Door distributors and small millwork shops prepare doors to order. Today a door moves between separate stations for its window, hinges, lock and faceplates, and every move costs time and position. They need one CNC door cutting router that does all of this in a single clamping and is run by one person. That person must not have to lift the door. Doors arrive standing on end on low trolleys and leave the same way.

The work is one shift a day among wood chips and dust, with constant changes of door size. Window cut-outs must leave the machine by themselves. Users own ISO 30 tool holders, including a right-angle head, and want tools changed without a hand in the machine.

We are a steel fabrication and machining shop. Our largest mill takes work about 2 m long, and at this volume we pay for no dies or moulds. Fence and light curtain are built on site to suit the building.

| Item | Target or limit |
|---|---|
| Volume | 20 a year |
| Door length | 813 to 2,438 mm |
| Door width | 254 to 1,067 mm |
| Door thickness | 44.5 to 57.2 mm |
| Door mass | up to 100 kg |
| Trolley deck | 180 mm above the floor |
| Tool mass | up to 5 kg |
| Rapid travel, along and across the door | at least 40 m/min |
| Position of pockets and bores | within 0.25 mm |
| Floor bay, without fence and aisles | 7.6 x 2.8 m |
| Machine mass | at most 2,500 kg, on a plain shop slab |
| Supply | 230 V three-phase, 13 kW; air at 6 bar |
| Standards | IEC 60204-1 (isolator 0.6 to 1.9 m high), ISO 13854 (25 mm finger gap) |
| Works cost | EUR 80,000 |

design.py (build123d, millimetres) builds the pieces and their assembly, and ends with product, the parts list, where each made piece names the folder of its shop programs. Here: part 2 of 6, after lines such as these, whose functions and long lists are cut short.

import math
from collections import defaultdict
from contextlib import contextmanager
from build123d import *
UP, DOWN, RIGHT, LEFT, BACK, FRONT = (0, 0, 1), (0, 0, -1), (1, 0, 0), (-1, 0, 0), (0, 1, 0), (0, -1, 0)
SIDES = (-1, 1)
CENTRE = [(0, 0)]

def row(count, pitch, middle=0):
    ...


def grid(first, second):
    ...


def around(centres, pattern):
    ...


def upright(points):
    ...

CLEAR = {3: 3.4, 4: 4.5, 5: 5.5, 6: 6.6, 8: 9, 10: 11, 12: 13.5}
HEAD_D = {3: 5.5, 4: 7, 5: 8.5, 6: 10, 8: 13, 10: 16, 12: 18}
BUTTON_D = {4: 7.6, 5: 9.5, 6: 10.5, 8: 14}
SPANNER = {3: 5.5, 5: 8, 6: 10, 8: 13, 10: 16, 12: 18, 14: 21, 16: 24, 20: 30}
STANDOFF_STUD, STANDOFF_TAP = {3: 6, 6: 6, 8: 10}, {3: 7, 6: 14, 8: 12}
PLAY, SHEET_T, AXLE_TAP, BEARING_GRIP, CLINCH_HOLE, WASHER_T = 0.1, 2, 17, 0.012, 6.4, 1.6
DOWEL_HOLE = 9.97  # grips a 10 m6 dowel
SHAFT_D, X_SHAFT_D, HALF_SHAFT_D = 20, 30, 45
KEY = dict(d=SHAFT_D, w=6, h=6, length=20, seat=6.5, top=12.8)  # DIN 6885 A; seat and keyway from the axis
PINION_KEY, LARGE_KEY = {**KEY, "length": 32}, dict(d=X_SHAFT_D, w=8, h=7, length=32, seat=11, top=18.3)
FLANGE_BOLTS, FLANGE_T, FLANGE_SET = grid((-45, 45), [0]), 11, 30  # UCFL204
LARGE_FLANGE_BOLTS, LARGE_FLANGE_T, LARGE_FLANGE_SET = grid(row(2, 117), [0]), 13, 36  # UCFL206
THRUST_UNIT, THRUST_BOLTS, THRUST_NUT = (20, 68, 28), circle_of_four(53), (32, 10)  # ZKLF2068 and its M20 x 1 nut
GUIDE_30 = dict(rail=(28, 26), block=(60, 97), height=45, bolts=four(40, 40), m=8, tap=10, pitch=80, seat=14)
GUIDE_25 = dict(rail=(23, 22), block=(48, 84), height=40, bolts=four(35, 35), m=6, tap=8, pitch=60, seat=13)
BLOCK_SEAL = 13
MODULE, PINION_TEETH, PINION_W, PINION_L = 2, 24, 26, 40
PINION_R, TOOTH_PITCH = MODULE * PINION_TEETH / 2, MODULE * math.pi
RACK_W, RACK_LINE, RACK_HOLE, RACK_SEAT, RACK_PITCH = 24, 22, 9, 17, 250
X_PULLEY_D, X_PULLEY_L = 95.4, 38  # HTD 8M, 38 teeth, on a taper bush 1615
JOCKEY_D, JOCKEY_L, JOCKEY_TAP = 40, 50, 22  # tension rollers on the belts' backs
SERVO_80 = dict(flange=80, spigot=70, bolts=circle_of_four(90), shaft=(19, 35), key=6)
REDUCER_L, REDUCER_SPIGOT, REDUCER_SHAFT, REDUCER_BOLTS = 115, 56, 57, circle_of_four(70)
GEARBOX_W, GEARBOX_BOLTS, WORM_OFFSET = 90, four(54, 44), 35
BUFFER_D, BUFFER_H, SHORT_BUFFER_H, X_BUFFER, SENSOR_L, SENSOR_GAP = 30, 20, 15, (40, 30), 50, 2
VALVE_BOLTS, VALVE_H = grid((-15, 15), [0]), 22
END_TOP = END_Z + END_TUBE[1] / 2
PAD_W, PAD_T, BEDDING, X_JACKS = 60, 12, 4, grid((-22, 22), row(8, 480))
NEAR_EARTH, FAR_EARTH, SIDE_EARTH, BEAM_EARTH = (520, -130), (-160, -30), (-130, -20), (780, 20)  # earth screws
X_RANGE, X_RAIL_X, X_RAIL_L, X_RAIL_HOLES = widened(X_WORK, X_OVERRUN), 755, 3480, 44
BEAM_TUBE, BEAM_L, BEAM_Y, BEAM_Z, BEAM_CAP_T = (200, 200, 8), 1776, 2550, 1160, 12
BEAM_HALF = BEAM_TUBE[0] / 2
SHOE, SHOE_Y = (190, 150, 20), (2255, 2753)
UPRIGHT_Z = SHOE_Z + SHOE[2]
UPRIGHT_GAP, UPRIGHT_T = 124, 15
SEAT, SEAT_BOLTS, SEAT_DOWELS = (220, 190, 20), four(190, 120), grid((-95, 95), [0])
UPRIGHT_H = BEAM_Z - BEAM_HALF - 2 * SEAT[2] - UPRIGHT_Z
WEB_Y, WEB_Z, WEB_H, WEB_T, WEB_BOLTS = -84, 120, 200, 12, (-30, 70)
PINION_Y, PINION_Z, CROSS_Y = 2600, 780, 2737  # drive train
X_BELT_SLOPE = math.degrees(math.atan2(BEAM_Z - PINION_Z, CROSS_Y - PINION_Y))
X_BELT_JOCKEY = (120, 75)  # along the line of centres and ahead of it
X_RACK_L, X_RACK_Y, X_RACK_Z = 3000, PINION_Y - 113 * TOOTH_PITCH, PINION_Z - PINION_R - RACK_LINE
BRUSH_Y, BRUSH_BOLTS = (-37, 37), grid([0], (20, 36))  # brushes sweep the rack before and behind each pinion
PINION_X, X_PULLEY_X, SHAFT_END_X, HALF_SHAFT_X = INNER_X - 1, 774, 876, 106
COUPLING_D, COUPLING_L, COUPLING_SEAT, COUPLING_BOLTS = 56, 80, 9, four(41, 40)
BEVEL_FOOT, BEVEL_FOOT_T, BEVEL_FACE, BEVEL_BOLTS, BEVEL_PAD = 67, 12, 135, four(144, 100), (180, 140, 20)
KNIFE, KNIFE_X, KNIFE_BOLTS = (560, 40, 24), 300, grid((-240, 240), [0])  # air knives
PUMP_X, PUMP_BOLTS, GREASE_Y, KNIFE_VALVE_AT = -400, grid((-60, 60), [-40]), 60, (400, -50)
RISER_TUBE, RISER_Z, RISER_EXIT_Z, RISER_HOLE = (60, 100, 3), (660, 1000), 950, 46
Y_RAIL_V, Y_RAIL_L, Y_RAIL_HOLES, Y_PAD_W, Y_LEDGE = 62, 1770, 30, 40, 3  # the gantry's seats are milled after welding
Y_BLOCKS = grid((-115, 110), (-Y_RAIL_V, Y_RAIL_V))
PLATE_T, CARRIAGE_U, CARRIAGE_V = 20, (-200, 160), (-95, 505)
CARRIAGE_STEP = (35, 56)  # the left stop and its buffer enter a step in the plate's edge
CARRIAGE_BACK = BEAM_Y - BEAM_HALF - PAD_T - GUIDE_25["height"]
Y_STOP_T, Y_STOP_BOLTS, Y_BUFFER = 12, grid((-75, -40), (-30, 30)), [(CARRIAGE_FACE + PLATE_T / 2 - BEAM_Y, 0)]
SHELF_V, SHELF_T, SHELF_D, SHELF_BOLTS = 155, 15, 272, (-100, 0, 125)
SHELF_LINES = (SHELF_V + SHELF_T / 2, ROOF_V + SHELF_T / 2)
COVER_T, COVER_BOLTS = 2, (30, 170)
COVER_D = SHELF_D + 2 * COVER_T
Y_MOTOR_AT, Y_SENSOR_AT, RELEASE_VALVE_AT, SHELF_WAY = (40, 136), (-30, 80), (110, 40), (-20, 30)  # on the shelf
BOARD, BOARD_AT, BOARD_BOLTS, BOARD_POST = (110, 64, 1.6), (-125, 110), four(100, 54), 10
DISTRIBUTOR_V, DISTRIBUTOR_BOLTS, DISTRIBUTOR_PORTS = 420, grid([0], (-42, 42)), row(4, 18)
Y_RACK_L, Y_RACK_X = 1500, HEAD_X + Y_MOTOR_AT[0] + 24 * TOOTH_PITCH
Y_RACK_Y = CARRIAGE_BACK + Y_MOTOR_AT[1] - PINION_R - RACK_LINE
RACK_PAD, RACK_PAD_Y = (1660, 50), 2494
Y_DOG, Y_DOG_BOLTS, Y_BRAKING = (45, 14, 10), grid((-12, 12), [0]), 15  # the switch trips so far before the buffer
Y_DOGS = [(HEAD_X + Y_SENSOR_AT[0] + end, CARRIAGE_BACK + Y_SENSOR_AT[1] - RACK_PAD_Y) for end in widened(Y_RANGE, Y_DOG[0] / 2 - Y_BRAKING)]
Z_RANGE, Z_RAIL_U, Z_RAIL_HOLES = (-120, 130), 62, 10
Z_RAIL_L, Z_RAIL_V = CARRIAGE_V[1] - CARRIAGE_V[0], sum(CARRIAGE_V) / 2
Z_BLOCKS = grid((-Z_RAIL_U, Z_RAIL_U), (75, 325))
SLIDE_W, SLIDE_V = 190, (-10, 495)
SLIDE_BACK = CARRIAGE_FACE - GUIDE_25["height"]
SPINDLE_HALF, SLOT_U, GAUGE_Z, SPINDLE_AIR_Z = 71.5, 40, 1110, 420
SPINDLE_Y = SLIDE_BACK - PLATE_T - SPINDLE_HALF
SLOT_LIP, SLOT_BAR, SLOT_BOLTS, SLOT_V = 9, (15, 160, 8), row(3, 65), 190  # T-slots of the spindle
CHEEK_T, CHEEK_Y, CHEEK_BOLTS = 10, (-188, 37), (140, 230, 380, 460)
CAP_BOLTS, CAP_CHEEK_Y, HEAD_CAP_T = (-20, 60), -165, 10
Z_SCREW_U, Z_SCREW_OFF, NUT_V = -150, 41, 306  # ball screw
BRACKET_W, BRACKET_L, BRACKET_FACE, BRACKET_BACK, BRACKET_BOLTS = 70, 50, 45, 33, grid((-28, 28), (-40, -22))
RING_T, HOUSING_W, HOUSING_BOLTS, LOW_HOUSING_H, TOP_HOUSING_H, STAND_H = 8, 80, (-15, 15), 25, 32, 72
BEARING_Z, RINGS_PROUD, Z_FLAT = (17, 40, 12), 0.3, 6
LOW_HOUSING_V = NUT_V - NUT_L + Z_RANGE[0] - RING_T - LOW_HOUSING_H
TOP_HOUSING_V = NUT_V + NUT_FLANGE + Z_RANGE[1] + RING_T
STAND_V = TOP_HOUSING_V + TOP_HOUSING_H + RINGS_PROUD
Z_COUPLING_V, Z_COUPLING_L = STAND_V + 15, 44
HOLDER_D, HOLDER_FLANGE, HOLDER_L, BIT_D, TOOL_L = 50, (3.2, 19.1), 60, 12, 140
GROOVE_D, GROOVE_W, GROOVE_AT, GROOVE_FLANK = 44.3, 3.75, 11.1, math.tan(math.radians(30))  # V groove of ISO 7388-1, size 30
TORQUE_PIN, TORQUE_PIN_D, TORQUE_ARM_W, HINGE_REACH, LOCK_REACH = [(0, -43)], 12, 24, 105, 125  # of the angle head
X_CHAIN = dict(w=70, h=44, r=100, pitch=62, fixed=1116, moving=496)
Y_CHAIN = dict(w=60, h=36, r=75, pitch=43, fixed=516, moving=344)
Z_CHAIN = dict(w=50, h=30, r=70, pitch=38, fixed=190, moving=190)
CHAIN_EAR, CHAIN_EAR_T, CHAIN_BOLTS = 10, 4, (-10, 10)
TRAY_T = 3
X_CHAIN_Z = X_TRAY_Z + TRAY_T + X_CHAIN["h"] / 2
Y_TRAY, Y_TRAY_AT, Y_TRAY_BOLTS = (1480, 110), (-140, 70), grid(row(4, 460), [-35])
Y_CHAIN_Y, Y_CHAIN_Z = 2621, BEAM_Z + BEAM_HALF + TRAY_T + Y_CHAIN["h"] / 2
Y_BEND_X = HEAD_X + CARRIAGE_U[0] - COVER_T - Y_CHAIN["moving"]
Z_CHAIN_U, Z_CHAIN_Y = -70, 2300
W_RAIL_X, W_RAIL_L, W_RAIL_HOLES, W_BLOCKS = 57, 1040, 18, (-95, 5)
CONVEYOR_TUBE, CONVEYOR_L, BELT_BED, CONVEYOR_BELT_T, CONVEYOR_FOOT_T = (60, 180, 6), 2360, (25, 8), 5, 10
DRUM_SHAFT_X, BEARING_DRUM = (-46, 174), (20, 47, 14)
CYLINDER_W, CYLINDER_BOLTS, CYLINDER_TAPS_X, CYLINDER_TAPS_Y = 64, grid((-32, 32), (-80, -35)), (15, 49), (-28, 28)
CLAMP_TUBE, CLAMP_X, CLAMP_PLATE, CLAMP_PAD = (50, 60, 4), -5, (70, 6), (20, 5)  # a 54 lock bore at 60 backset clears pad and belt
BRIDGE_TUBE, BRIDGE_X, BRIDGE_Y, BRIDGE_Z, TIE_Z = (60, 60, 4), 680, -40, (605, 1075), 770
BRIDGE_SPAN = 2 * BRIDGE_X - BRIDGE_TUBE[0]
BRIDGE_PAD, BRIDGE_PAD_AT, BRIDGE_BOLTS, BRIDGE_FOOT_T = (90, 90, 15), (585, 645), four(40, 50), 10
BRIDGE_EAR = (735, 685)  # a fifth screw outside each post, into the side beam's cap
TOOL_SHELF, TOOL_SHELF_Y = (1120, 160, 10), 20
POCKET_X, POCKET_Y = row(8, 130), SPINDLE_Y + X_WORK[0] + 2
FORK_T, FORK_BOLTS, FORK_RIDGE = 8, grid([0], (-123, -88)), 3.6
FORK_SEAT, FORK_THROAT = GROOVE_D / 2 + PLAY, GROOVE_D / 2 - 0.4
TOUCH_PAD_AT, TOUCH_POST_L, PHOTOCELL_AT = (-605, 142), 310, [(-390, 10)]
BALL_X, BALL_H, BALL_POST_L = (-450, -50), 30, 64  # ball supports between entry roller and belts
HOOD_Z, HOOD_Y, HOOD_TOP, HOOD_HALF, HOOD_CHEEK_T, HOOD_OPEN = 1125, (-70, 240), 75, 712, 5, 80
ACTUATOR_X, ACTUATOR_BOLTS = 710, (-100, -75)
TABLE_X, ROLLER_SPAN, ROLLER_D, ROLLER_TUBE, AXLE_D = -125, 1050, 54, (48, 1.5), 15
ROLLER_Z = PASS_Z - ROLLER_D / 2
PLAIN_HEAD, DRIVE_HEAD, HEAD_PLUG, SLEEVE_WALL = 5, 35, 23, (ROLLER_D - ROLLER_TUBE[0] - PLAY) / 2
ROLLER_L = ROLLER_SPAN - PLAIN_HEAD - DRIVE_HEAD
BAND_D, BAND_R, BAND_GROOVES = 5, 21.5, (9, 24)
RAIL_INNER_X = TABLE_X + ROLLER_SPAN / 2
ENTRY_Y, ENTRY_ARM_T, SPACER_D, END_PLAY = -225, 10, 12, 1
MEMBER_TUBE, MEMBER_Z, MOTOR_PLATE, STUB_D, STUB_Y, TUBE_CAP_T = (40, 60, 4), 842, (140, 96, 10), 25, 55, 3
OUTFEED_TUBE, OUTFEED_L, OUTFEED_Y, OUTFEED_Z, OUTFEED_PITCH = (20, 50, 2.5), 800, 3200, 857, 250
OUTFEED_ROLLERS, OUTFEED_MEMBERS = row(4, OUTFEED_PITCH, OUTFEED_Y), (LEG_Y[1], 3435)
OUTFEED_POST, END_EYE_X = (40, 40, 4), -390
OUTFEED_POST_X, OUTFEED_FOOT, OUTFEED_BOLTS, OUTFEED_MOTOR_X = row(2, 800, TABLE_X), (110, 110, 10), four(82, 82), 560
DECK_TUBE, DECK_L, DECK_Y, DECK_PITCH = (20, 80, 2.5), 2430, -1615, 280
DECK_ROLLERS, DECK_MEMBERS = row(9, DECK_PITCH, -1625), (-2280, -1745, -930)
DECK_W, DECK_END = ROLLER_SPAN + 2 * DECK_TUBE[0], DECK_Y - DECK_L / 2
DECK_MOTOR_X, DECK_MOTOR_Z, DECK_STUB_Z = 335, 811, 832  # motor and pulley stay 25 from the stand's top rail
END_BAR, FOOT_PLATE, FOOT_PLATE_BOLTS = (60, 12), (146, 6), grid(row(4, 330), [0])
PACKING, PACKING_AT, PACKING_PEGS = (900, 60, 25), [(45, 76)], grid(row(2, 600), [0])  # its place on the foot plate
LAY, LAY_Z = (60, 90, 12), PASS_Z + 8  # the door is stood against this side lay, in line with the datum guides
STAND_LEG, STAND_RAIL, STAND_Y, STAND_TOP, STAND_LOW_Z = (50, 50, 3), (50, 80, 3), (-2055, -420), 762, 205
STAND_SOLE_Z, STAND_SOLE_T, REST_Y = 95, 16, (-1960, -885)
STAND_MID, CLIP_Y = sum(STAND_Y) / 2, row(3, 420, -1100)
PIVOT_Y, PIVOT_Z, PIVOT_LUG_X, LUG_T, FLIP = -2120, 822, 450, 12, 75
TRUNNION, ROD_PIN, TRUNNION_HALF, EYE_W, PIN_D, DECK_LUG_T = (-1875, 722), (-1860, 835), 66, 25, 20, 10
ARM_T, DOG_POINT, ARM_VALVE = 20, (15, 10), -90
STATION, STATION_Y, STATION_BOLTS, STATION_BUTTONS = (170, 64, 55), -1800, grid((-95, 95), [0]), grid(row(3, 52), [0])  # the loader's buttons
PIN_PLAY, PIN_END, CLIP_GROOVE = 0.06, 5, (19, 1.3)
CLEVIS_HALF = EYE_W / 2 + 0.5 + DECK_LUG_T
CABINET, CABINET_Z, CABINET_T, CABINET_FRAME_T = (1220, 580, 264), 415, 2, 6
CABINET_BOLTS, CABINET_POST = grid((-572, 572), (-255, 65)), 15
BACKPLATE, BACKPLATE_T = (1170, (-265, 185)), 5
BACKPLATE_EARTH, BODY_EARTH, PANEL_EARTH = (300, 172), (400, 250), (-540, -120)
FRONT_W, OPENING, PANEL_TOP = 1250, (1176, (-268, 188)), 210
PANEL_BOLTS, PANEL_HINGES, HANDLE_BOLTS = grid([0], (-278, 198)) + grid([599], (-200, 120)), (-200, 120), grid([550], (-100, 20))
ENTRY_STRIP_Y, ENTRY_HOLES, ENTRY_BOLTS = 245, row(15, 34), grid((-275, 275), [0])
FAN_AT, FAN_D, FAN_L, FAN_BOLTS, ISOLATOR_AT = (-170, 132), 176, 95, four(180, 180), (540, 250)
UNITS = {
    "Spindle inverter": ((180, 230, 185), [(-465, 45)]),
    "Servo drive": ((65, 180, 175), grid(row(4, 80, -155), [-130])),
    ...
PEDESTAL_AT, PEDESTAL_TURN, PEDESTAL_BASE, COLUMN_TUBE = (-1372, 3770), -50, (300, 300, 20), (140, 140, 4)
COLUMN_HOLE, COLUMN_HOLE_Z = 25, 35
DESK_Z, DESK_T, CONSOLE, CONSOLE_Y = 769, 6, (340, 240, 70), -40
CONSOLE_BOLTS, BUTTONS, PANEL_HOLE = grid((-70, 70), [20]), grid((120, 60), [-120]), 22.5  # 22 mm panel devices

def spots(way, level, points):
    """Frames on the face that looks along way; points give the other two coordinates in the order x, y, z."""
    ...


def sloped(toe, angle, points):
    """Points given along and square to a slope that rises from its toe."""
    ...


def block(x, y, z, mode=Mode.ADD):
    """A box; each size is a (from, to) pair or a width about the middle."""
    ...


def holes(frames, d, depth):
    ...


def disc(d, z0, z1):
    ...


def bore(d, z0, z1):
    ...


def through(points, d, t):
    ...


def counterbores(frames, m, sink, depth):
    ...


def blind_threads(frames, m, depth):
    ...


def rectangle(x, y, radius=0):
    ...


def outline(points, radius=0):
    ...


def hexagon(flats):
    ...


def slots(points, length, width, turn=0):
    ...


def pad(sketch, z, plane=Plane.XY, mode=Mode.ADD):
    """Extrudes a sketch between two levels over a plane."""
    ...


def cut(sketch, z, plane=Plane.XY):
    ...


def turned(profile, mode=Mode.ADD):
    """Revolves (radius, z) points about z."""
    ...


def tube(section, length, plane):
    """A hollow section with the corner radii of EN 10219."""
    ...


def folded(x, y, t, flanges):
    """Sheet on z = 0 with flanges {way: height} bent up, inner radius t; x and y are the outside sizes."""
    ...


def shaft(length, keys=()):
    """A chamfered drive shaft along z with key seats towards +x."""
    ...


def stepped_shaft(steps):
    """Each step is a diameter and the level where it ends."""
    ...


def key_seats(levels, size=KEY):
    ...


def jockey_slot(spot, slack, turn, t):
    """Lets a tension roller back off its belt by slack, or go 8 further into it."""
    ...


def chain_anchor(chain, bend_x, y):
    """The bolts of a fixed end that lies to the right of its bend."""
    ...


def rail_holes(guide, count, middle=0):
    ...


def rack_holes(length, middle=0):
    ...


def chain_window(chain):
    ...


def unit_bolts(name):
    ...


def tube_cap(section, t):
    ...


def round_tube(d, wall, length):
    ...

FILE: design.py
def make_clamp_pad():
    with BuildPart() as p:
        block(CLAMP_PAD[0], CONVEYOR_L, (0, CLAMP_PAD[1]))
    return p.part


def make_door_stop():
    with BuildPart() as p:
        pad(outline([(-145, 0), (42, 0), (42, 12), (-125, 12), (-125, 37), (-145, 37)]), 25, Plane.YZ)
        fillet(p.edges().filter_by(Axis.X).group_by(Axis.Z)[1].sort_by(Axis.Y)[0], 5.5)
        counterbores(spots(UP, 12, grid([0], CYLINDER_TAPS_Y)), 8, 7, 12)
    return p.part


# ---------------------------------------------------------------- gantry

def make_shoe():
    with BuildPart() as p:
        pad(rectangle(SHOE[0], SHOE[1], 8), (0, SHOE[2]))
        through(GUIDE_30["bolts"], CLEAR[8], SHOE[2])
    return p.part


X_JOCKEY, = sloped((PINION_Y - BEAM_Y, PINION_Z - UPRIGHT_Z), X_BELT_SLOPE, [X_BELT_JOCKEY])


def make_upright_plate():
    """The origin lies under the beam's axis, on the shoes."""
    low, high = [(PINION_Y - BEAM_Y, PINION_Z - UPRIGHT_Z)], [(CROSS_Y - BEAM_Y, BEAM_Z - UPRIGHT_Z)]
    with BuildPart() as p:
        pad(outline([(-360, 0), (-35, 0), (-25, -50), (124, -50), (124, 0), (270, 0), (270, 20), (232, UPRIGHT_H), (232, 443), (142, 443),
                     (142, UPRIGHT_H), (-100, UPRIGHT_H), (-100, 111), (-360, 15)], 4), (0, UPRIGHT_T))
        through(low, X_SHAFT_D + 10, UPRIGHT_T)
        through(high, HALF_SHAFT_D + 5, UPRIGHT_T)
        through(around(low, LARGE_FLANGE_BOLTS) + around(high, upright(LARGE_FLANGE_BOLTS)), 14, UPRIGHT_T)
        through(around(around(low, grid(BRUSH_Y, [0])), BRUSH_BOLTS), 5, UPRIGHT_T)
        through(around([(WEB_Y, WEB_Z)], grid([0], WEB_BOLTS)), CLEAR[6], UPRIGHT_T)
        jockey_slot(X_JOCKEY, 36, X_BELT_SLOPE - 90, UPRIGHT_T)
    return p.part


def make_upright_web():
    """It also spaces the plates while they are welded."""
    with BuildPart() as p:
        block(UPRIGHT_GAP, WEB_T, WEB_H)
        for s in SIDES:
            blind_threads(spots((s, 0, 0), s * UPRIGHT_GAP / 2, grid([0], WEB_BOLTS)), 6, 12)
    return p.part


def beam_seat(bolt_hole, dowel_hole):
    pad(rectangle(SEAT[0], SEAT[1], 8), (0, SEAT[2]))
    through(SEAT_BOLTS, bolt_hole, SEAT[2])
    through(SEAT_DOWELS, dowel_hole, SEAT[2])


def make_upright_cap():
    with BuildPart() as p:
        beam_seat(CLEAR[12], DOWEL_HOLE)
    return p.part


def make_beam_seat():
    with BuildPart() as p:
        beam_seat(12, 10)
    return p.part


def make_gantry_beam():
    wall = BEAM_TUBE[2]
    with BuildPart() as p:
        tube(BEAM_TUBE, BEAM_L, Plane.YZ)
        holes(spots(UP, BEAM_HALF, around([Y_TRAY_AT], Y_TRAY_BOLTS)), 6, wall)
        holes(spots(UP, BEAM_HALF, chain_anchor(Y_CHAIN, Y_BEND_X, Y_CHAIN_Y - BEAM_Y)), 5, wall)
        holes(spots(DOWN, -BEAM_HALF, around(grid((-KNIFE_X, KNIFE_X), [0]), KNIFE_BOLTS)), 6, wall)
        holes(spots(BACK, BEAM_HALF, around([(PUMP_X, 0)], PUMP_BOLTS)), 6, wall)
        holes(spots(BACK, BEAM_HALF, around([KNIFE_VALVE_AT], VALVE_BOLTS)), 4, wall)
        holes(spots(BACK, BEAM_HALF, [BEAM_EARTH]), 5, wall)
    return p.part


def make_beam_cap():
    with BuildPart() as p:
        tube_cap(BEAM_TUBE, BEAM_CAP_T)
        through(Y_STOP_BOLTS, 8, BEAM_CAP_T)
    return p.part


def make_y_rail_pad():
    with BuildPart() as p:
        block(Y_RAIL_L, Y_PAD_W, (0, PAD_T))
        block(Y_RAIL_L, (-Y_PAD_W / 2, -GUIDE_25["rail"][0] / 2), (PAD_T, PAD_T + Y_LEDGE))  # the ledge lines the rail up
        through(grid(rail_holes(GUIDE_25, Y_RAIL_HOLES), [0]), 6, PAD_T)
    return p.part


def make_y_rack_pad():
    with BuildPart() as p:
        block(*RACK_PAD, (0, PAD_T))
        through(grid(rack_holes(Y_RACK_L, Y_RACK_X), [Y_RACK_Y + RACK_HOLE - RACK_PAD_Y]), 6, PAD_T)
        through(around(Y_DOGS, Y_DOG_BOLTS), 5, PAD_T)
    return p.part


def make_y_dog():
    length, w, h = Y_DOG
    with BuildPart() as p:
        block(length, w, (0, h))
        counterbores(spots(UP, h, Y_DOG_BOLTS), 5, 6, h)
    return p.part


def make_reducer_pad():
    with BuildPart() as p:
        pad(rectangle(BEVEL_PAD[0], BEVEL_PAD[1], 8), (0, BEVEL_PAD[2]))
        through(BEVEL_BOLTS, 8, BEVEL_PAD[2])
    return p.part


def make_y_stop():
    with BuildPart() as p:
        pad(rectangle((-190, -20), 100, 15), (0, Y_STOP_T))
        through(Y_STOP_BOLTS, CLEAR[8], Y_STOP_T)
        through(Y_BUFFER, 8, Y_STOP_T)
    return p.part


PINION_STEPS = [(SHAFT_D, PINION_L), (X_SHAFT_D, SHAFT_END_X - PINION_X)]
PINION_KEYS = (PINION_L / 2, X_PULLEY_X + X_PULLEY_L / 2 - PINION_X)
HALF_SHAFT_STEPS = [(X_SHAFT_D, COUPLING_L / 2 + 6), (HALF_SHAFT_D, X_PULLEY_X - 6 - HALF_SHAFT_X), (X_SHAFT_D, SHAFT_END_X - HALF_SHAFT_X)]
HALF_SHAFT_KEYS = (COUPLING_L / 4, X_PULLEY_X + X_PULLEY_L / 2 - HALF_SHAFT_X)


def make_pinion_shaft():
    with BuildPart() as p:
        stepped_shaft(PINION_STEPS)
        key_seats(PINION_KEYS[:1], PINION_KEY)
        key_seats(PINION_KEYS[1:], LARGE_KEY)
    return p.part


def make_half_shaft():
    with BuildPart() as p:
        stepped_shaft(HALF_SHAFT_STEPS)
        key_seats(HALF_SHAFT_KEYS, LARGE_KEY)
    return p.part


def make_cable_riser():
    w, d, wall = RISER_TUBE
    chain_z = X_CHAIN_Z + 2 * X_CHAIN["r"] - RISER_Z[0]
    bolts = around([(0, UPRIGHT_Z + WEB_Z - RISER_Z[0])], grid([0], WEB_BOLTS))
    with BuildPart() as p:
        tube(RISER_TUBE, (0, RISER_Z[1] - RISER_Z[0]), Plane.XY)
        holes(spots(BACK, d / 2, grid([0], (chain_z, RISER_EXIT_Z - RISER_Z[0]))), RISER_HOLE, wall)
        holes(spots(BACK, d / 2, grid(CHAIN_BOLTS, [chain_z + X_CHAIN["h"] / 2 + CHAIN_EAR])), CLEAR[5], wall)
        holes(spots(LEFT, -w / 2, bolts), CLEAR[6], wall)
        holes(spots(RIGHT, w / 2, bolts), 15, wall)
    return p.part


def make_y_chain_tray():
    with BuildPart() as p:
        folded(*Y_TRAY, TRAY_T, {FRONT: 28, BACK: 28})
        through(Y_TRAY_BOLTS, CLEAR[6], TRAY_T)
        through(chain_anchor(Y_CHAIN, Y_BEND_X - Y_TRAY_AT[0], Y_CHAIN_Y - BEAM_Y - Y_TRAY_AT[1]), CLEAR[5], TRAY_T)
    return p.part


# ---------------------------------------------------------------- head

HOUSING_LINES = (LOW_HOUSING_V + LOW_HOUSING_H / 2, TOP_HOUSING_V + TOP_HOUSING_H / 2)
Z_SENSOR_AT = [(0, SLIDE_V[0] + Z_RANGE[1] - 5)]


def make_carriage_plate():
    left, bottom, (depth, top) = CARRIAGE_U[0], CARRIAGE_V[0], CARRIAGE_STEP
    with BuildPart() as p:
        block(CARRIAGE_U, CARRIAGE_V, (0, PLATE_T))
        cut(rectangle((left - depth, left + depth), (bottom - depth, top), 5.5), (0, PLATE_T))
        counterbores(spots(UP, PLATE_T, around(Y_BLOCKS, GUIDE_25["bolts"]) + grid(SHELF_BOLTS, SHELF_LINES)), 6, 7, PLATE_T)
        through(grid((-Z_RAIL_U, Z_RAIL_U), rail_holes(GUIDE_25, Z_RAIL_HOLES, Z_RAIL_V)), 6, PLATE_T)
        through(around(grid([Z_SCREW_U], HOUSING_LINES), grid(HOUSING_BOLTS, [0])), CLEAR[8], PLATE_T)
        through(Z_SENSOR_AT, 12, PLATE_T)
        blind_threads(spots(LEFT, CARRIAGE_U[0], around([(DISTRIBUTOR_V, PLATE_T / 2)], upright(DISTRIBUTOR_BOLTS))), 4, 11)
        through(grid((-SLOT_U, SLOT_U), [225]), 15, PLATE_T)  # a key reaches the spindle's screws as the slide passes
    return p.part


def carriage_deck():
    """Shelf and roof reach back from the carriage plate and carry its cover."""
    block(CARRIAGE_U, (0, SHELF_D), (0, SHELF_T))
    blind_threads(spots(FRONT, 0, grid(SHELF_BOLTS, [SHELF_T / 2])), 6, 14)
    for s, u in zip(SIDES, CARRIAGE_U):
        blind_threads(spots((s, 0, 0), u, grid(COVER_BOLTS, [SHELF_T / 2])), 6, 12)


def make_carriage_shelf():
    with BuildPart() as p:
        carriage_deck()
        through([Y_MOTOR_AT], REDUCER_SPIGOT + 0.5, SHELF_T)  # the play sets the mesh
        through(around([Y_MOTOR_AT], REDUCER_BOLTS), CLEAR[6], SHELF_T)
        through([Y_SENSOR_AT], 12, SHELF_T)
        through([SHELF_WAY], 15, SHELF_T)
        through(around([RELEASE_VALVE_AT], VALVE_BOLTS), 4, SHELF_T)
        blind_threads(spots(UP, SHELF_T, around([BOARD_AT], BOARD_BOLTS)), 3, 7)
    return p.part


def z_chain_seat(y, outward, t):
    w, h = chain_window(Z_CHAIN)
    cut(Pos(Z_CHAIN_U, y) * rectangle(w, h, 5.5), (0, t))
    through(around([(Z_CHAIN_U, y + outward * (Z_CHAIN["h"] / 2 + CHAIN_EAR))], grid(CHAIN_BOLTS, [0])), 5, t)


def make_carriage_roof():
    with BuildPart() as p:
        carriage_deck()
        z_chain_seat(Z_CHAIN_Y + 2 * Z_CHAIN["r"] - CARRIAGE_BACK, 1, SHELF_T)
        through([(Z_SCREW_U, 60)], 18, SHELF_T)
    return p.part


def make_carriage_cover():
    """Its back lies on z = 0, and its sides reach forward."""
    left, right = CARRIAGE_U[0] - COVER_T, CARRIAGE_U[1] + COVER_T
    w, h = chain_window(Y_CHAIN)
    chain = (Y_CHAIN_Z + 2 * Y_CHAIN["r"] - BEAM_Z, CARRIAGE_BACK + COVER_D - Y_CHAIN_Y)
    with BuildPart() as p:
        folded((left, right), (SHELF_V, CARRIAGE_V[1]), COVER_T, {LEFT: COVER_D, RIGHT: COVER_D})
        holes(spots(RIGHT, right, grid(SHELF_LINES, [COVER_D - y for y in COVER_BOLTS])), CLEAR[6], right - left)
        cut(Pos(*chain) * rectangle(h, w, 4), (left, left + COVER_T), Plane.YZ)
        holes(spots(LEFT, left, around([(chain[0] + Y_CHAIN["h"] / 2 + CHAIN_EAR, chain[1])], grid([0], CHAIN_BOLTS))), CLINCH_HOLE, COVER_T)
        cut(slots(grid([Y_MOTOR_AT[0]], row(7, 16, 380)), 120, 6), (0, COVER_T))  # vents
    return p.part


def bearing_housing(height):
    block(HOUSING_W, (-HOUSING_W / 2, Z_SCREW_OFF), (0, height))
    bore(32, 0, height)
    blind_threads(spots(BACK, Z_SCREW_OFF, grid(HOUSING_BOLTS, [height / 2])), 8, 17)


def bearing_seat(mouth, floor):
    """A bore with its lead-in."""
    r, lead = BEARING_Z[1] / 2, math.copysign(0.5, floor - mouth)
    turned([(0, mouth), (r + 0.5, mouth), (r, mouth + lead), (r, floor), (0, floor)], Mode.SUBTRACT)


def make_lower_housing():
    with BuildPart() as p:
        bearing_housing(LOW_HOUSING_H)
        bearing_seat(LOW_HOUSING_H, LOW_HOUSING_H - BEARING_Z[2] - 1)
    return p.part


def make_upper_housing():
    with BuildPart() as p:
        bearing_housing(TOP_HOUSING_H)
        bearing_seat(TOP_HOUSING_H, TOP_HOUSING_H + RINGS_PROUD - 2 * BEARING_Z[2])
        blind_threads(spots(UP, TOP_HOUSING_H, SERVO_80["bolts"]), 6, 12)
    return p.part


def make_motor_stand():
    """Centres the Z servo, clamps the bearings' outer rings and lets a key in to the coupling."""
    with BuildPart() as p:
        block(HOUSING_W, HOUSING_W, (0, STAND_H))
        bore(35, 0, STAND_H)
        bore(SERVO_80["spigot"] + PLAY, STAND_H - 4, STAND_H)
        chamfer(p.edges().filter_by(GeomType.CIRCLE).sort_by(Axis.Z)[-1], 0.5)
        through(SERVO_80["bolts"], CLEAR[6], STAND_H)
        holes(spots(FRONT, -HOUSING_W / 2, grid([0], [Z_COUPLING_V - STAND_V + Z_COUPLING_L - 8])), 15, HOUSING_W / 2)
    return p.part


def make_slide_plate():
    with BuildPart() as p:
        block(SLIDE_W, SLIDE_V, (0, PLATE_T))
        counterbores(spots(UP, PLATE_T, around(Z_BLOCKS, GUIDE_25["bolts"])), 6, 7, PLATE_T)
        counterbores(spots(DOWN, 0, around([(0, SLOT_V)], grid((-SLOT_U, SLOT_U), SLOT_BOLTS))), 8, 7, PLATE_T)
        for s in SIDES:
            blind_threads(spots((s, 0, 0), s * SLIDE_W / 2, grid(CHEEK_BOLTS, [PLATE_T / 2])), 6, 12)
        blind_threads(spots(BACK, SLIDE_V[1], grid(CAP_BOLTS, [PLATE_T / 2])), 6, 12)
    return p.part


def make_slot_bar():
    with BuildPart() as p:
        block(SLOT_BAR[0], SLOT_BAR[1], (0, SLOT_BAR[2]))
        through(grid([0], SLOT_BOLTS), 8, SLOT_BAR[2])
    return p.part


CHEEK_NUT_BOLTS = around([(GUIDE_25["height"] - Z_SCREW_OFF, NUT_V)], BRACKET_BOLTS)


def make_head_cheek():
    front, back = CHEEK_Y
    with BuildPart() as p:
        pad(outline([(front, 170), (front + 90, 105), (back, 105), (back, SLIDE_V[1]), (front, SLIDE_V[1])], 3), (0, CHEEK_T))
        through(grid([-PLATE_T / 2], CHEEK_BOLTS) + CHEEK_NUT_BOLTS, CLEAR[6], CHEEK_T)
        blind_threads(spots(BACK, SLIDE_V[1], [(CAP_CHEEK_Y, CHEEK_T / 2)]), 5, 12)
    return p.part


CAP_CHEEK_BOLTS = grid(row(2, SLIDE_W + CHEEK_T), [CAP_CHEEK_Y])


def make_head_cap():
    with BuildPart() as p:
        pad(rectangle(SLIDE_W + 2 * CHEEK_T, (CHEEK_Y[0], 0), 3), (0, HEAD_CAP_T))
        through([(0, SPINDLE_Y - SLIDE_BACK)], 96, HEAD_CAP_T)  # air for the spindle's fan
        through(grid(CAP_BOLTS, [-PLATE_T / 2]), CLEAR[6], HEAD_CAP_T)
        through(CAP_CHEEK_BOLTS, CLEAR[5], HEAD_CAP_T)
        z_chain_seat(Z_CHAIN_Y - SLIDE_BACK, -1, HEAD_CAP_T)
    return p.part


# ---------------------------------------------------------------- tool rack

def make_bridge_post():
    with BuildPart() as p:
        tube(BRIDGE_TUBE, (0, BRIDGE_Z[1] - BRIDGE_Z[0]), Plane.XY)
    return p.part


ACTUATOR_SCREWS = [(s * (ACTUATOR_X + x), 0) for s in SIDES for x in ACTUATOR_BOLTS]


def make_bridge_bar():
    with BuildPart() as p:
        tube(BRIDGE_TUBE, BRIDGE_SPAN, Plane.YZ)
        holes(spots(UP, BRIDGE_TUBE[1] / 2, ACTUATOR_SCREWS), CLEAR[6], BRIDGE_TUBE[2])
        holes(spots(DOWN, -BRIDGE_TUBE[1] / 2, ACTUATOR_SCREWS), 15, BRIDGE_TUBE[2])
    return p.part


def tapped_post(length):
    with BuildPart() as p:
        disc(STUB_D, 0, length)
        blind_threads(spots(UP, length, CENTRE), 8, 12)
    return p.part


def make_touch_post():
    return tapped_post(TOUCH_POST_L)


def make_ball_post():
    return tapped_post(BALL_POST_L)


def make_bridge_foot():
    ear = [(BRIDGE_EAR[0] - BRIDGE_PAD_AT[0], BRIDGE_EAR[1] - BRIDGE_PAD_AT[1])]
    with BuildPart() as p:
        pad(rectangle((-38, 130), (-48, 78), 5), (0, BRIDGE_FOOT_T))
        pad(slots(around(ear, [(-20, 0)]), 72, 32), (0, BRIDGE_FOOT_T))
        through(BRIDGE_BOLTS + ear, CLEAR[10], BRIDGE_FOOT_T)
    return p.part


def make_entry_arm():
    """The origin is the roller's axis."""
    root, drop = BRIDGE_Y - BRIDGE_TUBE[0] / 2 - ENTRY_Y, TIE_Z - ROLLER_Z
    with BuildPart() as p:
        pad(outline([(-16, 14), (-16, -18), (root - 40, drop - 22), (root, drop - 22), (root, drop + 22), (20, 14)], 2), (0, ENTRY_ARM_T))
        through(CENTRE, SPACER_D, ENTRY_ARM_T)
    return p.part


def make_tool_shelf():
    """A tongue bears the last fork under the angle head; its slot takes the head's torque arm, one way round only."""
    w, d, t = TOOL_SHELF
    nest, mouth = Pos(POCKET_X[-1], POCKET_Y - TOOL_SHELF_Y), HOLDER_D + 2
    with BuildPart() as p:
        pad(rectangle(w, d, 8), (0, t))
        pad(nest * rectangle(90, (-100, 26), 5), (0, t))
        cut(nest * slots([(0, mouth / 2)], 2 * mouth, mouth, 90), (0, t))
        cut(nest * rectangle(TORQUE_ARM_W + 1, (TORQUE_PIN[0][1] - 15, 0), 2), (0, t))
        through(around(grid(POCKET_X, [POCKET_Y - TOOL_SHELF_Y]), FORK_BOLTS), 6, t)
        through(PHOTOCELL_AT, 12, t)
    return p.part


def fork_ridge(tip):
    """The section of the V ridge, from the fork's underside to its top."""
    flank = (FORK_T - FORK_RIDGE) / 2
    root = tip + flank / GROOVE_FLANK
    return [(root, 0), (tip, flank), (tip, FORK_T - flank), (root, FORK_T)]


def make_tool_fork():
    """Its prongs snap into the V groove of an ISO 30 holder, whose axis is the origin."""
    throat, pin, slot = FORK_THROAT, TORQUE_PIN[0][1], TORQUE_PIN_D + PLAY
    with BuildPart() as p:
        pad(outline([(-20, -138), (20, -138), (31, -35), (31, 26), (-31, 26), (-31, -35)], 4), (0, FORK_T))
        turned([(0, 0), *fork_ridge(FORK_SEAT), (0, FORK_T)], Mode.SUBTRACT)
        cut(outline(fork_ridge(throat) + [(-x, z) for x, z in fork_ridge(throat)[::-1]]), (-27, 0), Plane.XZ)
        cut(outline([(throat, 10), (throat + 3.4, 27), (-throat - 3.4, 27), (-throat, 10)]), (0, FORK_T))
        cut(slots([(0, pin / 2)], slot - pin, slot, 90), (0, FORK_T))
        through(FORK_BOLTS, CLEAR[6], FORK_T)
    return p.part


def make_tool_hood():
    """Drawn on its back: y is the distance in front of the pivot."""
    with BuildPart() as p:
        folded(2 * HOOD_HALF, (-HOOD_Y[1], -HOOD_Y[0]), SHEET_T, {FRONT: 18, BACK: 45})
    return p.part


def make_hood_cheek():
    front, back = HOOD_Y
    with BuildPart() as p:
        pad(outline([(front, HOOD_TOP), (front, 28), (-22, -38), (25, -38), (back, 55), (back, HOOD_TOP)], 4), (0, HOOD_CHEEK_T))
        cut(rectangle(12.2, 12.2), (0, HOOD_CHEEK_T))  # square drive of the actuator
    return p.part


# ---------------------------------------------------------------- rollers and outfeed

def make_roller_tube():
    with BuildPart() as p:
        round_tube(*ROLLER_TUBE, ROLLER_L)
    return p.part


def make_roller_sleeve():
    with BuildPart() as p:
        round_tube(ROLLER_D, SLEEVE_WALL, ROLLER_L)
    return p.part


def make_roller_axle():
    with BuildPart() as p:
        disc(AXLE_D, END_PLAY, ROLLER_SPAN)
        blind_threads(spots(UP, ROLLER_SPAN, CENTRE) + spots(DOWN, END_PLAY, CENTRE), 8, AXLE_TAP)
    return p.part


def make_cross_member():
    w, h, wall = MEMBER_TUBE
    band = (ROLLER_SPAN / 2 - sum(BAND_GROOVES) / 2, ROLLER_Z - BAND_R - MEMBER_Z)
    with BuildPart() as p:
        tube(MEMBER_TUBE, ROLLER_SPAN, Plane.YZ)
        holes(spots(BACK, w / 2, [band]), 25, w)  # way for the drive band
    return p.part


def make_outfeed_rail():
    w = OUTFEED_TUBE[0]
    with BuildPart() as p:
        tube(OUTFEED_TUBE, OUTFEED_L, Plane.XZ)
        holes(spots(RIGHT, w / 2, [(y - OUTFEED_Y, ROLLER_Z - OUTFEED_Z) for y in OUTFEED_ROLLERS]), SPACER_D, w)
        holes(spots(RIGHT, w / 2, [(-OUTFEED_PITCH, 0)]), 28, w)
    return p.part


def make_outfeed_rail_cap():
    with BuildPart() as p:
        tube_cap(OUTFEED_TUBE, TUBE_CAP_T)
    return p.part


def make_outfeed_post():
    with BuildPart() as p:
        tube(OUTFEED_POST, (0, MEMBER_Z - MEMBER_TUBE[1] / 2 - END_TOP - OUTFEED_FOOT[2]), Plane.XY)
    return p.part

def make_outfeed_foot():
    w, d, t = OUTFEED_FOOT
    with BuildPart() as p:
        pad(rectangle(w, d, 8), (0, t))
        through(OUTFEED_BOLTS + CENTRE, CLEAR[8], t)
    return p.part


def make_gearmotor_plate():
    w, h, t = MOTOR_PLATE
    with BuildPart() as p:
        pad(rectangle(w, h, 3), (0, t))
        through(CENTRE, 28, t)
        through(upright(GEARBOX_BOLTS), 6, t)
    return p.part


def make_outfeed_stub():
    with BuildPart() as p:
        disc(STUB_D, 0, OUTFEED_MOTOR_X - MOTOR_PLATE[2] - RAIL_INNER_X - OUTFEED_TUBE[0])
    return p.part


BAND_PULLEY_X, BAND_PULLEY_L = RAIL_INNER_X - 2, 29
OUTFEED_SHAFT_X = (BAND_PULLEY_X - BAND_PULLEY_L, OUTFEED_MOTOR_X + GEARBOX_W + 12)
OUTFEED_KEYS = (BAND_PULLEY_L / 2, OUTFEED_MOTOR_X + GEARBOX_W / 2 - OUTFEED_SHAFT_X[0])
DECK_SHAFT_L = BAND_PULLEY_X - DECK_MOTOR_X + GEARBOX_W + 12
DECK_KEYS = (BAND_PULLEY_L / 2, BAND_PULLEY_X - DECK_MOTOR_X + GEARBOX_W / 2)


def make_outfeed_shaft():
    with BuildPart() as p:
        shaft(OUTFEED_SHAFT_X[1] - OUTFEED_SHAFT_X[0], OUTFEED_KEYS)
    return p.part


# ---------------------------------------------------------------- flip table

def make_stand_leg():
    with BuildPart() as p:
        tube(STAND_LEG, (0, STAND_TOP - TUBE_CAP_T - STAND_SOLE_Z - STAND_SOLE_T), Plane.XY)
    return p.part


def make_stand_cap():
    with BuildPart() as p:
        tube_cap(STAND_LEG, TUBE_CAP_T)
    return p.part


def make_stand_sole():
    with BuildPart() as p:
        tube_cap(STAND_LEG, STAND_SOLE_T)
        through(CENTRE, 16, STAND_SOLE_T)
    return p.part


def stand_rail(length, plane):
    tube(STAND_RAIL, length - STAND_LEG[0], plane)
    holes(spots(DOWN, -STAND_RAIL[1] / 2, CENTRE), 4.5, STAND_RAIL[2])  # weld vent


def make_stand_top_rail():
    with BuildPart() as p:
        stand_rail(STAND_Y[1] - STAND_Y[0], Plane.XZ)
        holes(spots(UP, STAND_RAIL[1] / 2, [(0, y - STAND_MID) for y in REST_Y]), 6, STAND_RAIL[2])
        holes(spots(RIGHT, STAND_RAIL[0] / 2, around([(STATION_Y - STAND_MID, 0)], STATION_BOLTS)), 4, STAND_RAIL[2])
    return p.part


def make_stand_low_rail():
    with BuildPart() as p:
        stand_rail(STAND_Y[1] - STAND_Y[0], Plane.XZ)
    return p.part


def make_stand_cross_rail():
    with BuildPart() as p:
        stand_rail(ROLLER_SPAN, Plane.YZ)
    return p.part


def make_pivot_lug():
    foot = STAND_TOP - PIVOT_Z
    with BuildPart() as p:
        pad(outline([(-25, foot), (85, foot), (85, -20), (25, -foot), (-25, -foot)], 3), (0, LUG_T))
        through(CENTRE, 24, LUG_T)
        through(upright(FLANGE_BOLTS), 10, LUG_T)
    return p.part


def eye_plate(root, height, t, hole):
    """A lug with a round end about its pin and a square root."""
    disc(height, 0, t)
    block((min(root, 0), max(root, 0)), height, (0, t))
    through(CENTRE, hole, t)


def make_trunnion_arm():
    with BuildPart() as p:
        eye_plate(STAND_Y[0] + STAND_RAIL[0] / 2 - TRUNNION[0], 64, ARM_T, 20)
        through(around([(ARM_VALVE, 0)], VALVE_BOLTS), 4, ARM_T)
        through([(ARM_VALVE, 0)], 5, ARM_T)
    return p.part


def make_deck_lug():
    with BuildPart() as p:
        eye_plate(DECK_MEMBERS[1] - MEMBER_TUBE[0] / 2 - ROD_PIN[0], 44, DECK_LUG_T, PIN_D)
    return p.part


def make_clevis_pin():
    """With a groove of DIN 471 for a retaining ring."""
    r, grip = (PIN_D - PIN_PLAY) / 2, 2 * CLEVIS_HALF + 0.2
    neck, past, end = CLIP_GROOVE[0] / 2, grip + CLIP_GROOVE[1], grip + PIN_END
    with BuildPart() as p:
        turned([(0, -4), (13, -4), (13, 0), (r, 0), (r, grip), (neck, grip), (neck, past), (r, past), (r, end - 1), (r - 1, end), (0, end)])
    return p.part


def make_deck_rail():
    w, h, wall = DECK_TUBE
    with BuildPart() as p:
        tube(DECK_TUBE, DECK_L, Plane.XZ)
        holes(spots(RIGHT, w / 2, [(y - DECK_Y, ROLLER_Z - MEMBER_Z) for y in DECK_ROLLERS]), SPACER_D, w)
        holes(spots(RIGHT, w / 2, [(PIVOT_Y - DECK_Y, PIVOT_Z - MEMBER_Z)]), SHAFT_D, w)
        holes(spots(DOWN, -h / 2, [(0, PIVOT_Y - DECK_Y)]), CLEAR[6], wall)
    return p.part


def make_deck_rail_cap():
    with BuildPart() as p:
        tube_cap(DECK_TUBE, TUBE_CAP_T)
    return p.part


def make_deck_end_bar():
    with BuildPart() as p:
        block(ROLLER_SPAN, END_BAR[0], (0, END_BAR[1]))
        through(FOOT_PLATE_BOLTS, 8, END_BAR[1])
    return p.part


def make_foot_plate():
    """The door stands on it when the deck is up."""
    low, (h, t) = -DECK_TUBE[1] / 2, FOOT_PLATE
    with BuildPart() as p:
        block(DECK_W, (low, low + h), (0, t))
        fillet(p.edges().filter_by(Axis.Z).group_by(Axis.Y)[-1], 25)
        through(FOOT_PLATE_BOLTS, CLEAR[8], t)
        cut(slots(around(PACKING_AT, PACKING_PEGS), 16, 10.3), (0, t))
    return p.part


def make_packing_bar():
    """Pegged onto the foot plate, it raises the lip above the trolley for a door that leaves."""
    w, h, t = PACKING
    with BuildPart() as p:
        pad(rectangle(w, h, 5), (0, t))
        through(PACKING_PEGS, DOWEL_HOLE, t)
    return p.part


def make_side_lay():
    """Welded to the foot plate; its bevel leads a returning door in."""
    w, length, t = LAY
    with BuildPart() as p:
        pad(outline([(-w, 0), (0, 0), (0, length / 3), (-w / 3, length), (-w / 2, length)]), (0, t))
    return p.part


def make_pivot_shaft():
    with BuildPart() as p:
        disc(SHAFT_D, -DECK_W / 2, DECK_W / 2)
        holes(spots(BACK, SHAFT_D / 2, grid([0], row(2, DECK_W - DECK_TUBE[0]))), 6, SHAFT_D)
    return p.part


def make_deck_stub():
    with BuildPart() as p:
        disc(STUB_D, 0, RAIL_INNER_X - DECK_MOTOR_X - MOTOR_PLATE[2])
    return p.part


def make_deck_shaft():
    with BuildPart() as p:
        shaft(DECK_SHAFT_L, DECK_KEYS)
    return p.part


# ---------------------------------------------------------------- cabinet and pedestal

def make_cabinet_body():
    w, h, d = CABINET
    with BuildPart() as p:
        folded(w, h, CABINET_T, {FRONT: d, BACK: d})
        through(CABINET_BOLTS, CLEAR[8], CABINET_T)
        cut(Pos(0, ENTRY_STRIP_Y) * rectangle(520, 32, 5), (0, CABINET_T))
        through(around([(0, ENTRY_STRIP_Y)], ENTRY_BOLTS), CLINCH_HOLE, CABINET_T)
        through([BODY_EARTH], CLEAR[5], CABINET_T)
    return p.part


def make_cabinet_fan_side():
    with BuildPart() as p:
        block(CABINET[1], (0, CABINET[2]), (0, CABINET_T))
        through([FAN_AT], FAN_D, CABINET_T)
        through(around([FAN_AT], FAN_BOLTS), CLINCH_HOLE, CABINET_T)
    return p.part


def make_cabinet_frame():
    with BuildPart() as p:
        pad(rectangle(FRONT_W, CABINET[1], 2), (0, CABINET_FRAME_T))
        cut(rectangle(*OPENING, 5), (0, CABINET_FRAME_T))
        through(PANEL_BOLTS, 6, CABINET_FRAME_T)
        through([ISOLATOR_AT], PANEL_HOLE, CABINET_FRAME_T)  # 665 over the floor, as IEC 60204-1 asks
    return p.part


def make_cabinet_panel():
    with BuildPart() as p:
        pad(rectangle(CABINET[0], (-CABINET[1] / 2, PANEL_TOP), 5), (0, CABINET_T))
        through(PANEL_BOLTS, CLEAR[6], CABINET_T)
        through([PANEL_EARTH, *HANDLE_BOLTS], CLEAR[5], CABINET_T)
    return p.part


def make_backplate():
    with BuildPart() as p:
        pad(rectangle(*BACKPLATE, 5), (0, BACKPLATE_T))
        through(CABINET_BOLTS, CLEAR[8], BACKPLATE_T)
        through([point for name, (_, places) in UNITS.items() for point in around(places, unit_bolts(name))] + [BACKPLATE_EARTH], 5, BACKPLATE_T)
    return p.part


def make_pedestal_base():
    w, d, t = PEDESTAL_BASE
    with BuildPart() as p:
        pad(rectangle(w, d, 15), (0, t))
    return p.part


def make_pedestal_column():
    with BuildPart() as p:
        tube(COLUMN_TUBE, (0, DESK_Z - PEDESTAL_BASE[2]), Plane.XY)
        holes(spots(BACK, COLUMN_TUBE[1] / 2, [(0, COLUMN_HOLE_Z)]), COLUMN_HOLE, COLUMN_TUBE[2])
    return p.part


def make_desk():
    """Carries the console, with a wing for the mouse."""
    half, front, back = CONSOLE[0] / 2, CONSOLE_Y - CONSOLE[1] / 2, CONSOLE_Y + CONSOLE[1] / 2
    with BuildPart() as p:
        pad(outline([(-half, front), (half + 160, front), (half + 160, 0), (half, 0), (half, back), (-half, back)], 6), (0, DESK_T))
        through(CENTRE, 80, DESK_T)
        through(CONSOLE_BOLTS, 6, DESK_T)
    return p.part


def make_console():
    """Drawn on its back, about the column's axis."""
    w, d, h = CONSOLE
    with BuildPart() as p:
        folded(w, (-CONSOLE_Y - d / 2, -CONSOLE_Y + d / 2), SHEET_T, {LEFT: h, RIGHT: h, FRONT: h, BACK: h})
        through([(x, -y) for x, y in CONSOLE_BOLTS], CLEAR[6], SHEET_T)
        through([(x, -y) for x, y in BUTTONS] + CENTRE, PANEL_HOLE, SHEET_T)
    return p.part


def make_junction_board():
    """Gathers the head's 24 V sensors and its valve"""
    with BuildPart() as p:
        block(BOARD[0], BOARD[1], (0, BOARD[2]))
        through(BOARD_BOLTS, 3.2, BOARD[2])
    return p.part


# ---------------------------------------------------------------- standard parts

def shank(m, length):
    return [(0, -length), (m / 2 - 0.5, -length), (m / 2, 0.5 - length), (m / 2, 0)]


def make_cap_screw(m, length):
    r = HEAD_D[m] / 2
    with BuildPart() as p:
        turned(shank(m, length) + [(r, 0), (r, m), (0, m)])
        cut(hexagon(0.8 * m), (0.45 * m, m))
    return p.part


def make_button_screw(m, length):
    r, h = BUTTON_D[m] / 2, 0.55 * m
    with BuildPart() as p:
        turned(shank(m, length) + [(r, 0), (r, 0.3 * h), (0.42 * m, h), (0, h)])
        cut(hexagon(0.6 * m), (0.3 * h, h))
    return p.part


def make_hex_bolt(m, length):
    with BuildPart() as p:
        turned(shank(m, length) + [(0, 0)])
        pad(hexagon(SPANNER[m]), (0, 0.64 * m))
    return p.part


def make_set_screw(length=6):
    with BuildPart() as p:
        turned(shank(6, length) + [(0, 0)])
        cut(hexagon(3), (-3, 0))
    return p.part


def make_lock_nut(m):
    with BuildPart() as p:
        pad(hexagon(SPANNER[m]), (0, m / 2))
        bore(m, 0, m / 2)
    return p.part


def make_hex_nut():
    with BuildPart() as p:
        pad(hexagon(SPANNER[5]), (0, 4.7))
        bore(5, 0, 4.7)
    return p.part


def make_pivot_screw():
    """DIN 561 M20 x 30; the cylinder swings on its dog point."""
    d, length = DOG_POINT
    with BuildPart() as p:
        turned(shank(d, ARM_T + length) + [(0, 0)])
        disc(20, -ARM_T, 0)
        pad(hexagon(24), (0, 14))
    return p.part


def ring(d, hole, height):
    with BuildPart() as p:
        disc(d, 0, height)
        bore(hole, 0, height)
    return p.part


def make_washer(m):
    return ring(2 * m, m + 0.4, WASHER_T)


def make_toothed_washer():
    return ring(10, 5.3, 1)


def make_spacer(d, length):
    return ring(d - PLAY, 8.4, length)


def make_jockey_spacer():
    return ring(20, 10.5, JOCKEY_L)


def make_clinch_nut():
    with BuildPart() as p:
        disc(CLINCH_HOLE, -0.9, 0)
        disc(8.7, 0, 2)
        bore(5, -0.9, 2)
    return p.part


def grommet(hole, wall):
    r = hole / 2
    with BuildPart() as p:
        turned([(r - 2, 2), (r + 1.5, 2), (r + 1.5, 0), (r, 0), (r, -wall), (r + 0.8, -wall), (r, -wall - 2), (r - 2, -wall - 2)])
    return p.part


def make_column_grommet():
    return grommet(COLUMN_HOLE, COLUMN_TUBE[2])


def make_riser_grommet():
    return grommet(RISER_HOLE, RISER_TUBE[2])


def make_cable_clip():
    """The cables run along y."""
    with BuildPart() as p:
        pad(rectangle(28, 24, 3), (0, 2))
        pad(rectangle(28, (0, 19), 4), 8, Plane.XZ)
        cut(rectangle(24, (2, 17), 3), 8, Plane.XZ)
    return p.part


def make_dowel(d, length):
    r, lead = d / 2, d / 10
    with BuildPart() as p:
        turned([(0, 0), (r - lead, 0), (r, lead), (r, length - lead), (r - lead, length), (0, length)])
    return p.part


def make_standoff(m, length):
    with BuildPart() as p:
        pad(hexagon(SPANNER[m]), (0, length))
        disc(m, -STANDOFF_STUD[m], 0)
        bore(m, length - STANDOFF_TAP[m], length)
    return p.part


def key_at(level, size=KEY):
    pad(slots([(0, level)], size["length"], size["w"], 90), (size["seat"], size["seat"] + size["h"]), Plane.YZ)


def make_key(size=KEY):
    with BuildPart() as p:
        key_at(0, size)
    return p.part


def make_retaining_ring():
    return ring(24.2, CLIP_GROOVE[0], 1.2)


def race_d(size, shoulder):
    return size[0] + shoulder * (size[1] - size[0])


def inner_ring(size, shoulder=0.32):
    with BuildPart() as p:
        disc(race_d(size, shoulder), 0, size[2])
        bore(size[0], 0, size[2])
    return p.part


def outer_ring(size, shoulder=0.32):
    with BuildPart() as p:
        disc(size[1], 0, size[2])
        bore(race_d(size, shoulder) + 0.6, 0, size[2])
    return p.part


def make_drum_bearing_inner():
    return inner_ring(BEARING_DRUM)


def make_drum_bearing_outer():
    return outer_ring(BEARING_DRUM)


def make_thrust_bearing_inner():
    return inner_ring(BEARING_Z, 0.5)


def make_thrust_bearing_outer():
    return outer_ring(BEARING_Z, 0.5)


def make_floating_bearing_inner():
    return inner_ring(BEARING_Z)


def make_floating_bearing_outer():
    return outer_ring(BEARING_Z)


def make_thrust_unit_inner():
    return inner_ring(THRUST_UNIT, 0.28)


def make_thrust_unit_outer():
    with BuildPart() as p:
        add(outer_ring(THRUST_UNIT, 0.28))
        through(THRUST_BOLTS, CLEAR[6], THRUST_UNIT[2])
    return p.part


def make_thrust_nut():
    d, h = THRUST_NUT
    with BuildPart() as p:
        disc(d, 0, h)
        bore(SHAFT_D, 0, h)
        with PolarLocations(d / 2, 4):
            Box(4, 4, 2 * h, mode=Mode.SUBTRACT)
    return p.part


def flange_housing(d, bolts, hole, t, boss, height):
    """A two-bolt housing of JIS B 1559 for a shaft of diameter d."""
    ear = hole - 0.5
    with BuildPart() as p:
        with BuildSketch():
            Circle(boss / 2 + 1)
            with Locations(*bolts):
                Circle(ear)
            tip, waist = (bolts[1][0] + 5, ear - 1.2), (0.22 * boss, 0.46 * boss)
            half = [(tip[0], -tip[1]), tip, waist, (-waist[0], waist[1])]
            Polygon(*half, *[(-x, -y) for x, y in half], align=None)
        extrude(amount=t)
        disc(boss, 0, height)
        through(bolts, hole, t)
        bore(d + 12, 0, height)
        bore(d + 20 + PLAY, 10 - PLAY / 2, 20 + PLAY / 2)
    return p.part


def make_flange_bearing():
    return flange_housing(SHAFT_D, FLANGE_BOLTS, 12, FLANGE_T, 58, 25.5)


def make_large_flange_bearing():
    return flange_housing(X_SHAFT_D, LARGE_FLANGE_BOLTS, 16, LARGE_FLANGE_T, 78, 31)


def set_screw_hole(radius, level):
    holes(spots(BACK, radius, [(0, level)]), 6, radius)


def insert_ring(d, set_level):
    with BuildPart() as p:
        disc(d + 10, 3, set_level + 4)
        disc(d + 20, 10, 20)
        bore(d, 3, set_level + 4)
        set_screw_hole(d / 2 + 5, set_level)
    return p.part


def make_flange_bearing_ring():
    return insert_ring(SHAFT_D, FLANGE_SET)


def make_large_flange_bearing_ring():
    return insert_ring(X_SHAFT_D, LARGE_FLANGE_SET)


def levelling_foot(d, m, length):
    with BuildPart() as p:
        turned([(0, 0), (d / 2, 0), (d / 2, 12), (m, 22), (0, 22)])
        pad(hexagon(SPANNER[m]), (22, 32))
        disc(m, 32, length)
    return p.part


def make_machine_foot():
    return levelling_foot(110, 20, 100)


def make_table_foot():
    return levelling_foot(76, 16, 135)


def buffer(height, m, d=BUFFER_D):
    with BuildPart() as p:
        turned(shank(m, 8) + [(d / 2, 0), (d / 2, height - 2), (d / 2 - 2, height), (0, height)])
    return p.part


def make_gantry_buffer():
    return buffer(X_BUFFER[1], 8, X_BUFFER[0])


def make_buffer():
    return buffer(BUFFER_H, 8)


def make_short_buffer():
    return buffer(SHORT_BUFFER_H, 8)


def make_deck_rest():
    return buffer(MEMBER_Z - DECK_TUBE[1] / 2 - STAND_TOP, 6)


def make_ball_support():
    with BuildPart() as p:
        turned(shank(8, 10) + [(16, 0), (16, 20), (12, 25), (0, 25)])
        with Locations((0, 0, BALL_H - 11)):
            Sphere(11)
    return p.part


def make_stop_ring():
    with BuildPart() as p:
        disc(50, 0, 1.5)
        disc(39, 0, RING_T)
        bore(27, 0, RING_T)
    return p.part


# ---------------------------------------------------------------- guides and drives, bought

def rail_section(guide, gap=0):
    w, h = guide["rail"][0] / 2 + gap, guide["rail"][1] + gap
    side = [(w, 0), (w, 0.3 * h), (w - 3, 0.42 * h), (w - 3, 0.58 * h - 2 * gap), (w, 0.7 * h - 2 * gap), (w, h - 2), (w - 2, h)]
    return outline(side + [(-a, b) for a, b in side[::-1]])


def profile_rail(guide, length, count):
    h = guide["rail"][1]
    with BuildPart() as p:
        pad(rail_section(guide), length, Plane.YZ)
        counterbores(spots(UP, h, grid(rail_holes(guide, count), [0])), guide["m"], h - guide["seat"], h)
    return p.part


def runner_block(guide):
    (w, length), h = guide["block"], guide["height"]
    with BuildPart() as p:
        block(length - 2 * BLOCK_SEAL, w, (6, h))
        block(length, w - 2, (6.5, h - 1))
        cut(rail_section(guide, PLAY / 2), length, Plane.YZ)
        holes(spots(UP, h, guide["bolts"]), guide["m"], guide["tap"])
    return p.part


def make_x_rail():
    return profile_rail(GUIDE_30, X_RAIL_L, X_RAIL_HOLES)


def make_y_rail():
    return profile_rail(GUIDE_25, Y_RAIL_L, Y_RAIL_HOLES)


def make_z_rail():
    return profile_rail(GUIDE_25, Z_RAIL_L, Z_RAIL_HOLES)


def make_w_rail():
    return profile_rail(GUIDE_25, W_RAIL_L, W_RAIL_HOLES)


def make_large_runner():
    return runner_block(GUIDE_30)


def make_small_runner():
    return runner_block(GUIDE_25)


def gear_rack(length):
    """Teeth towards +y with a gap at x = 0; the screws go in along z."""
    flank, count = math.tan(math.radians(20)), int(length / 2 / TOOTH_PITCH - 0.5)
    tip, root = RACK_LINE + MODULE, RACK_LINE - 1.25 * MODULE
    wide, narrow = TOOTH_PITCH / 4 + MODULE * flank + 0.05, TOOTH_PITCH / 4 - 1.25 * MODULE * flank + 0.05
    teeth = [(x + dx, y) for x in row(2 * count + 1, TOOTH_PITCH) for dx, y in ((-wide, tip), (-narrow, root), (narrow, root), (wide, tip))]
    with BuildPart() as p:
        pad(outline([(-length / 2, 0), (-length / 2, tip), *teeth, (length / 2, tip), (length / 2, 0)]), (0, RACK_W))
        counterbores(spots(UP, RACK_W, grid(rack_holes(length), [RACK_HOLE])), 6, RACK_W - RACK_SEAT, RACK_W)
    return p.part


def make_x_rack():
    return gear_rack(X_RACK_L)


def make_y_rack():
    return gear_rack(Y_RACK_L)
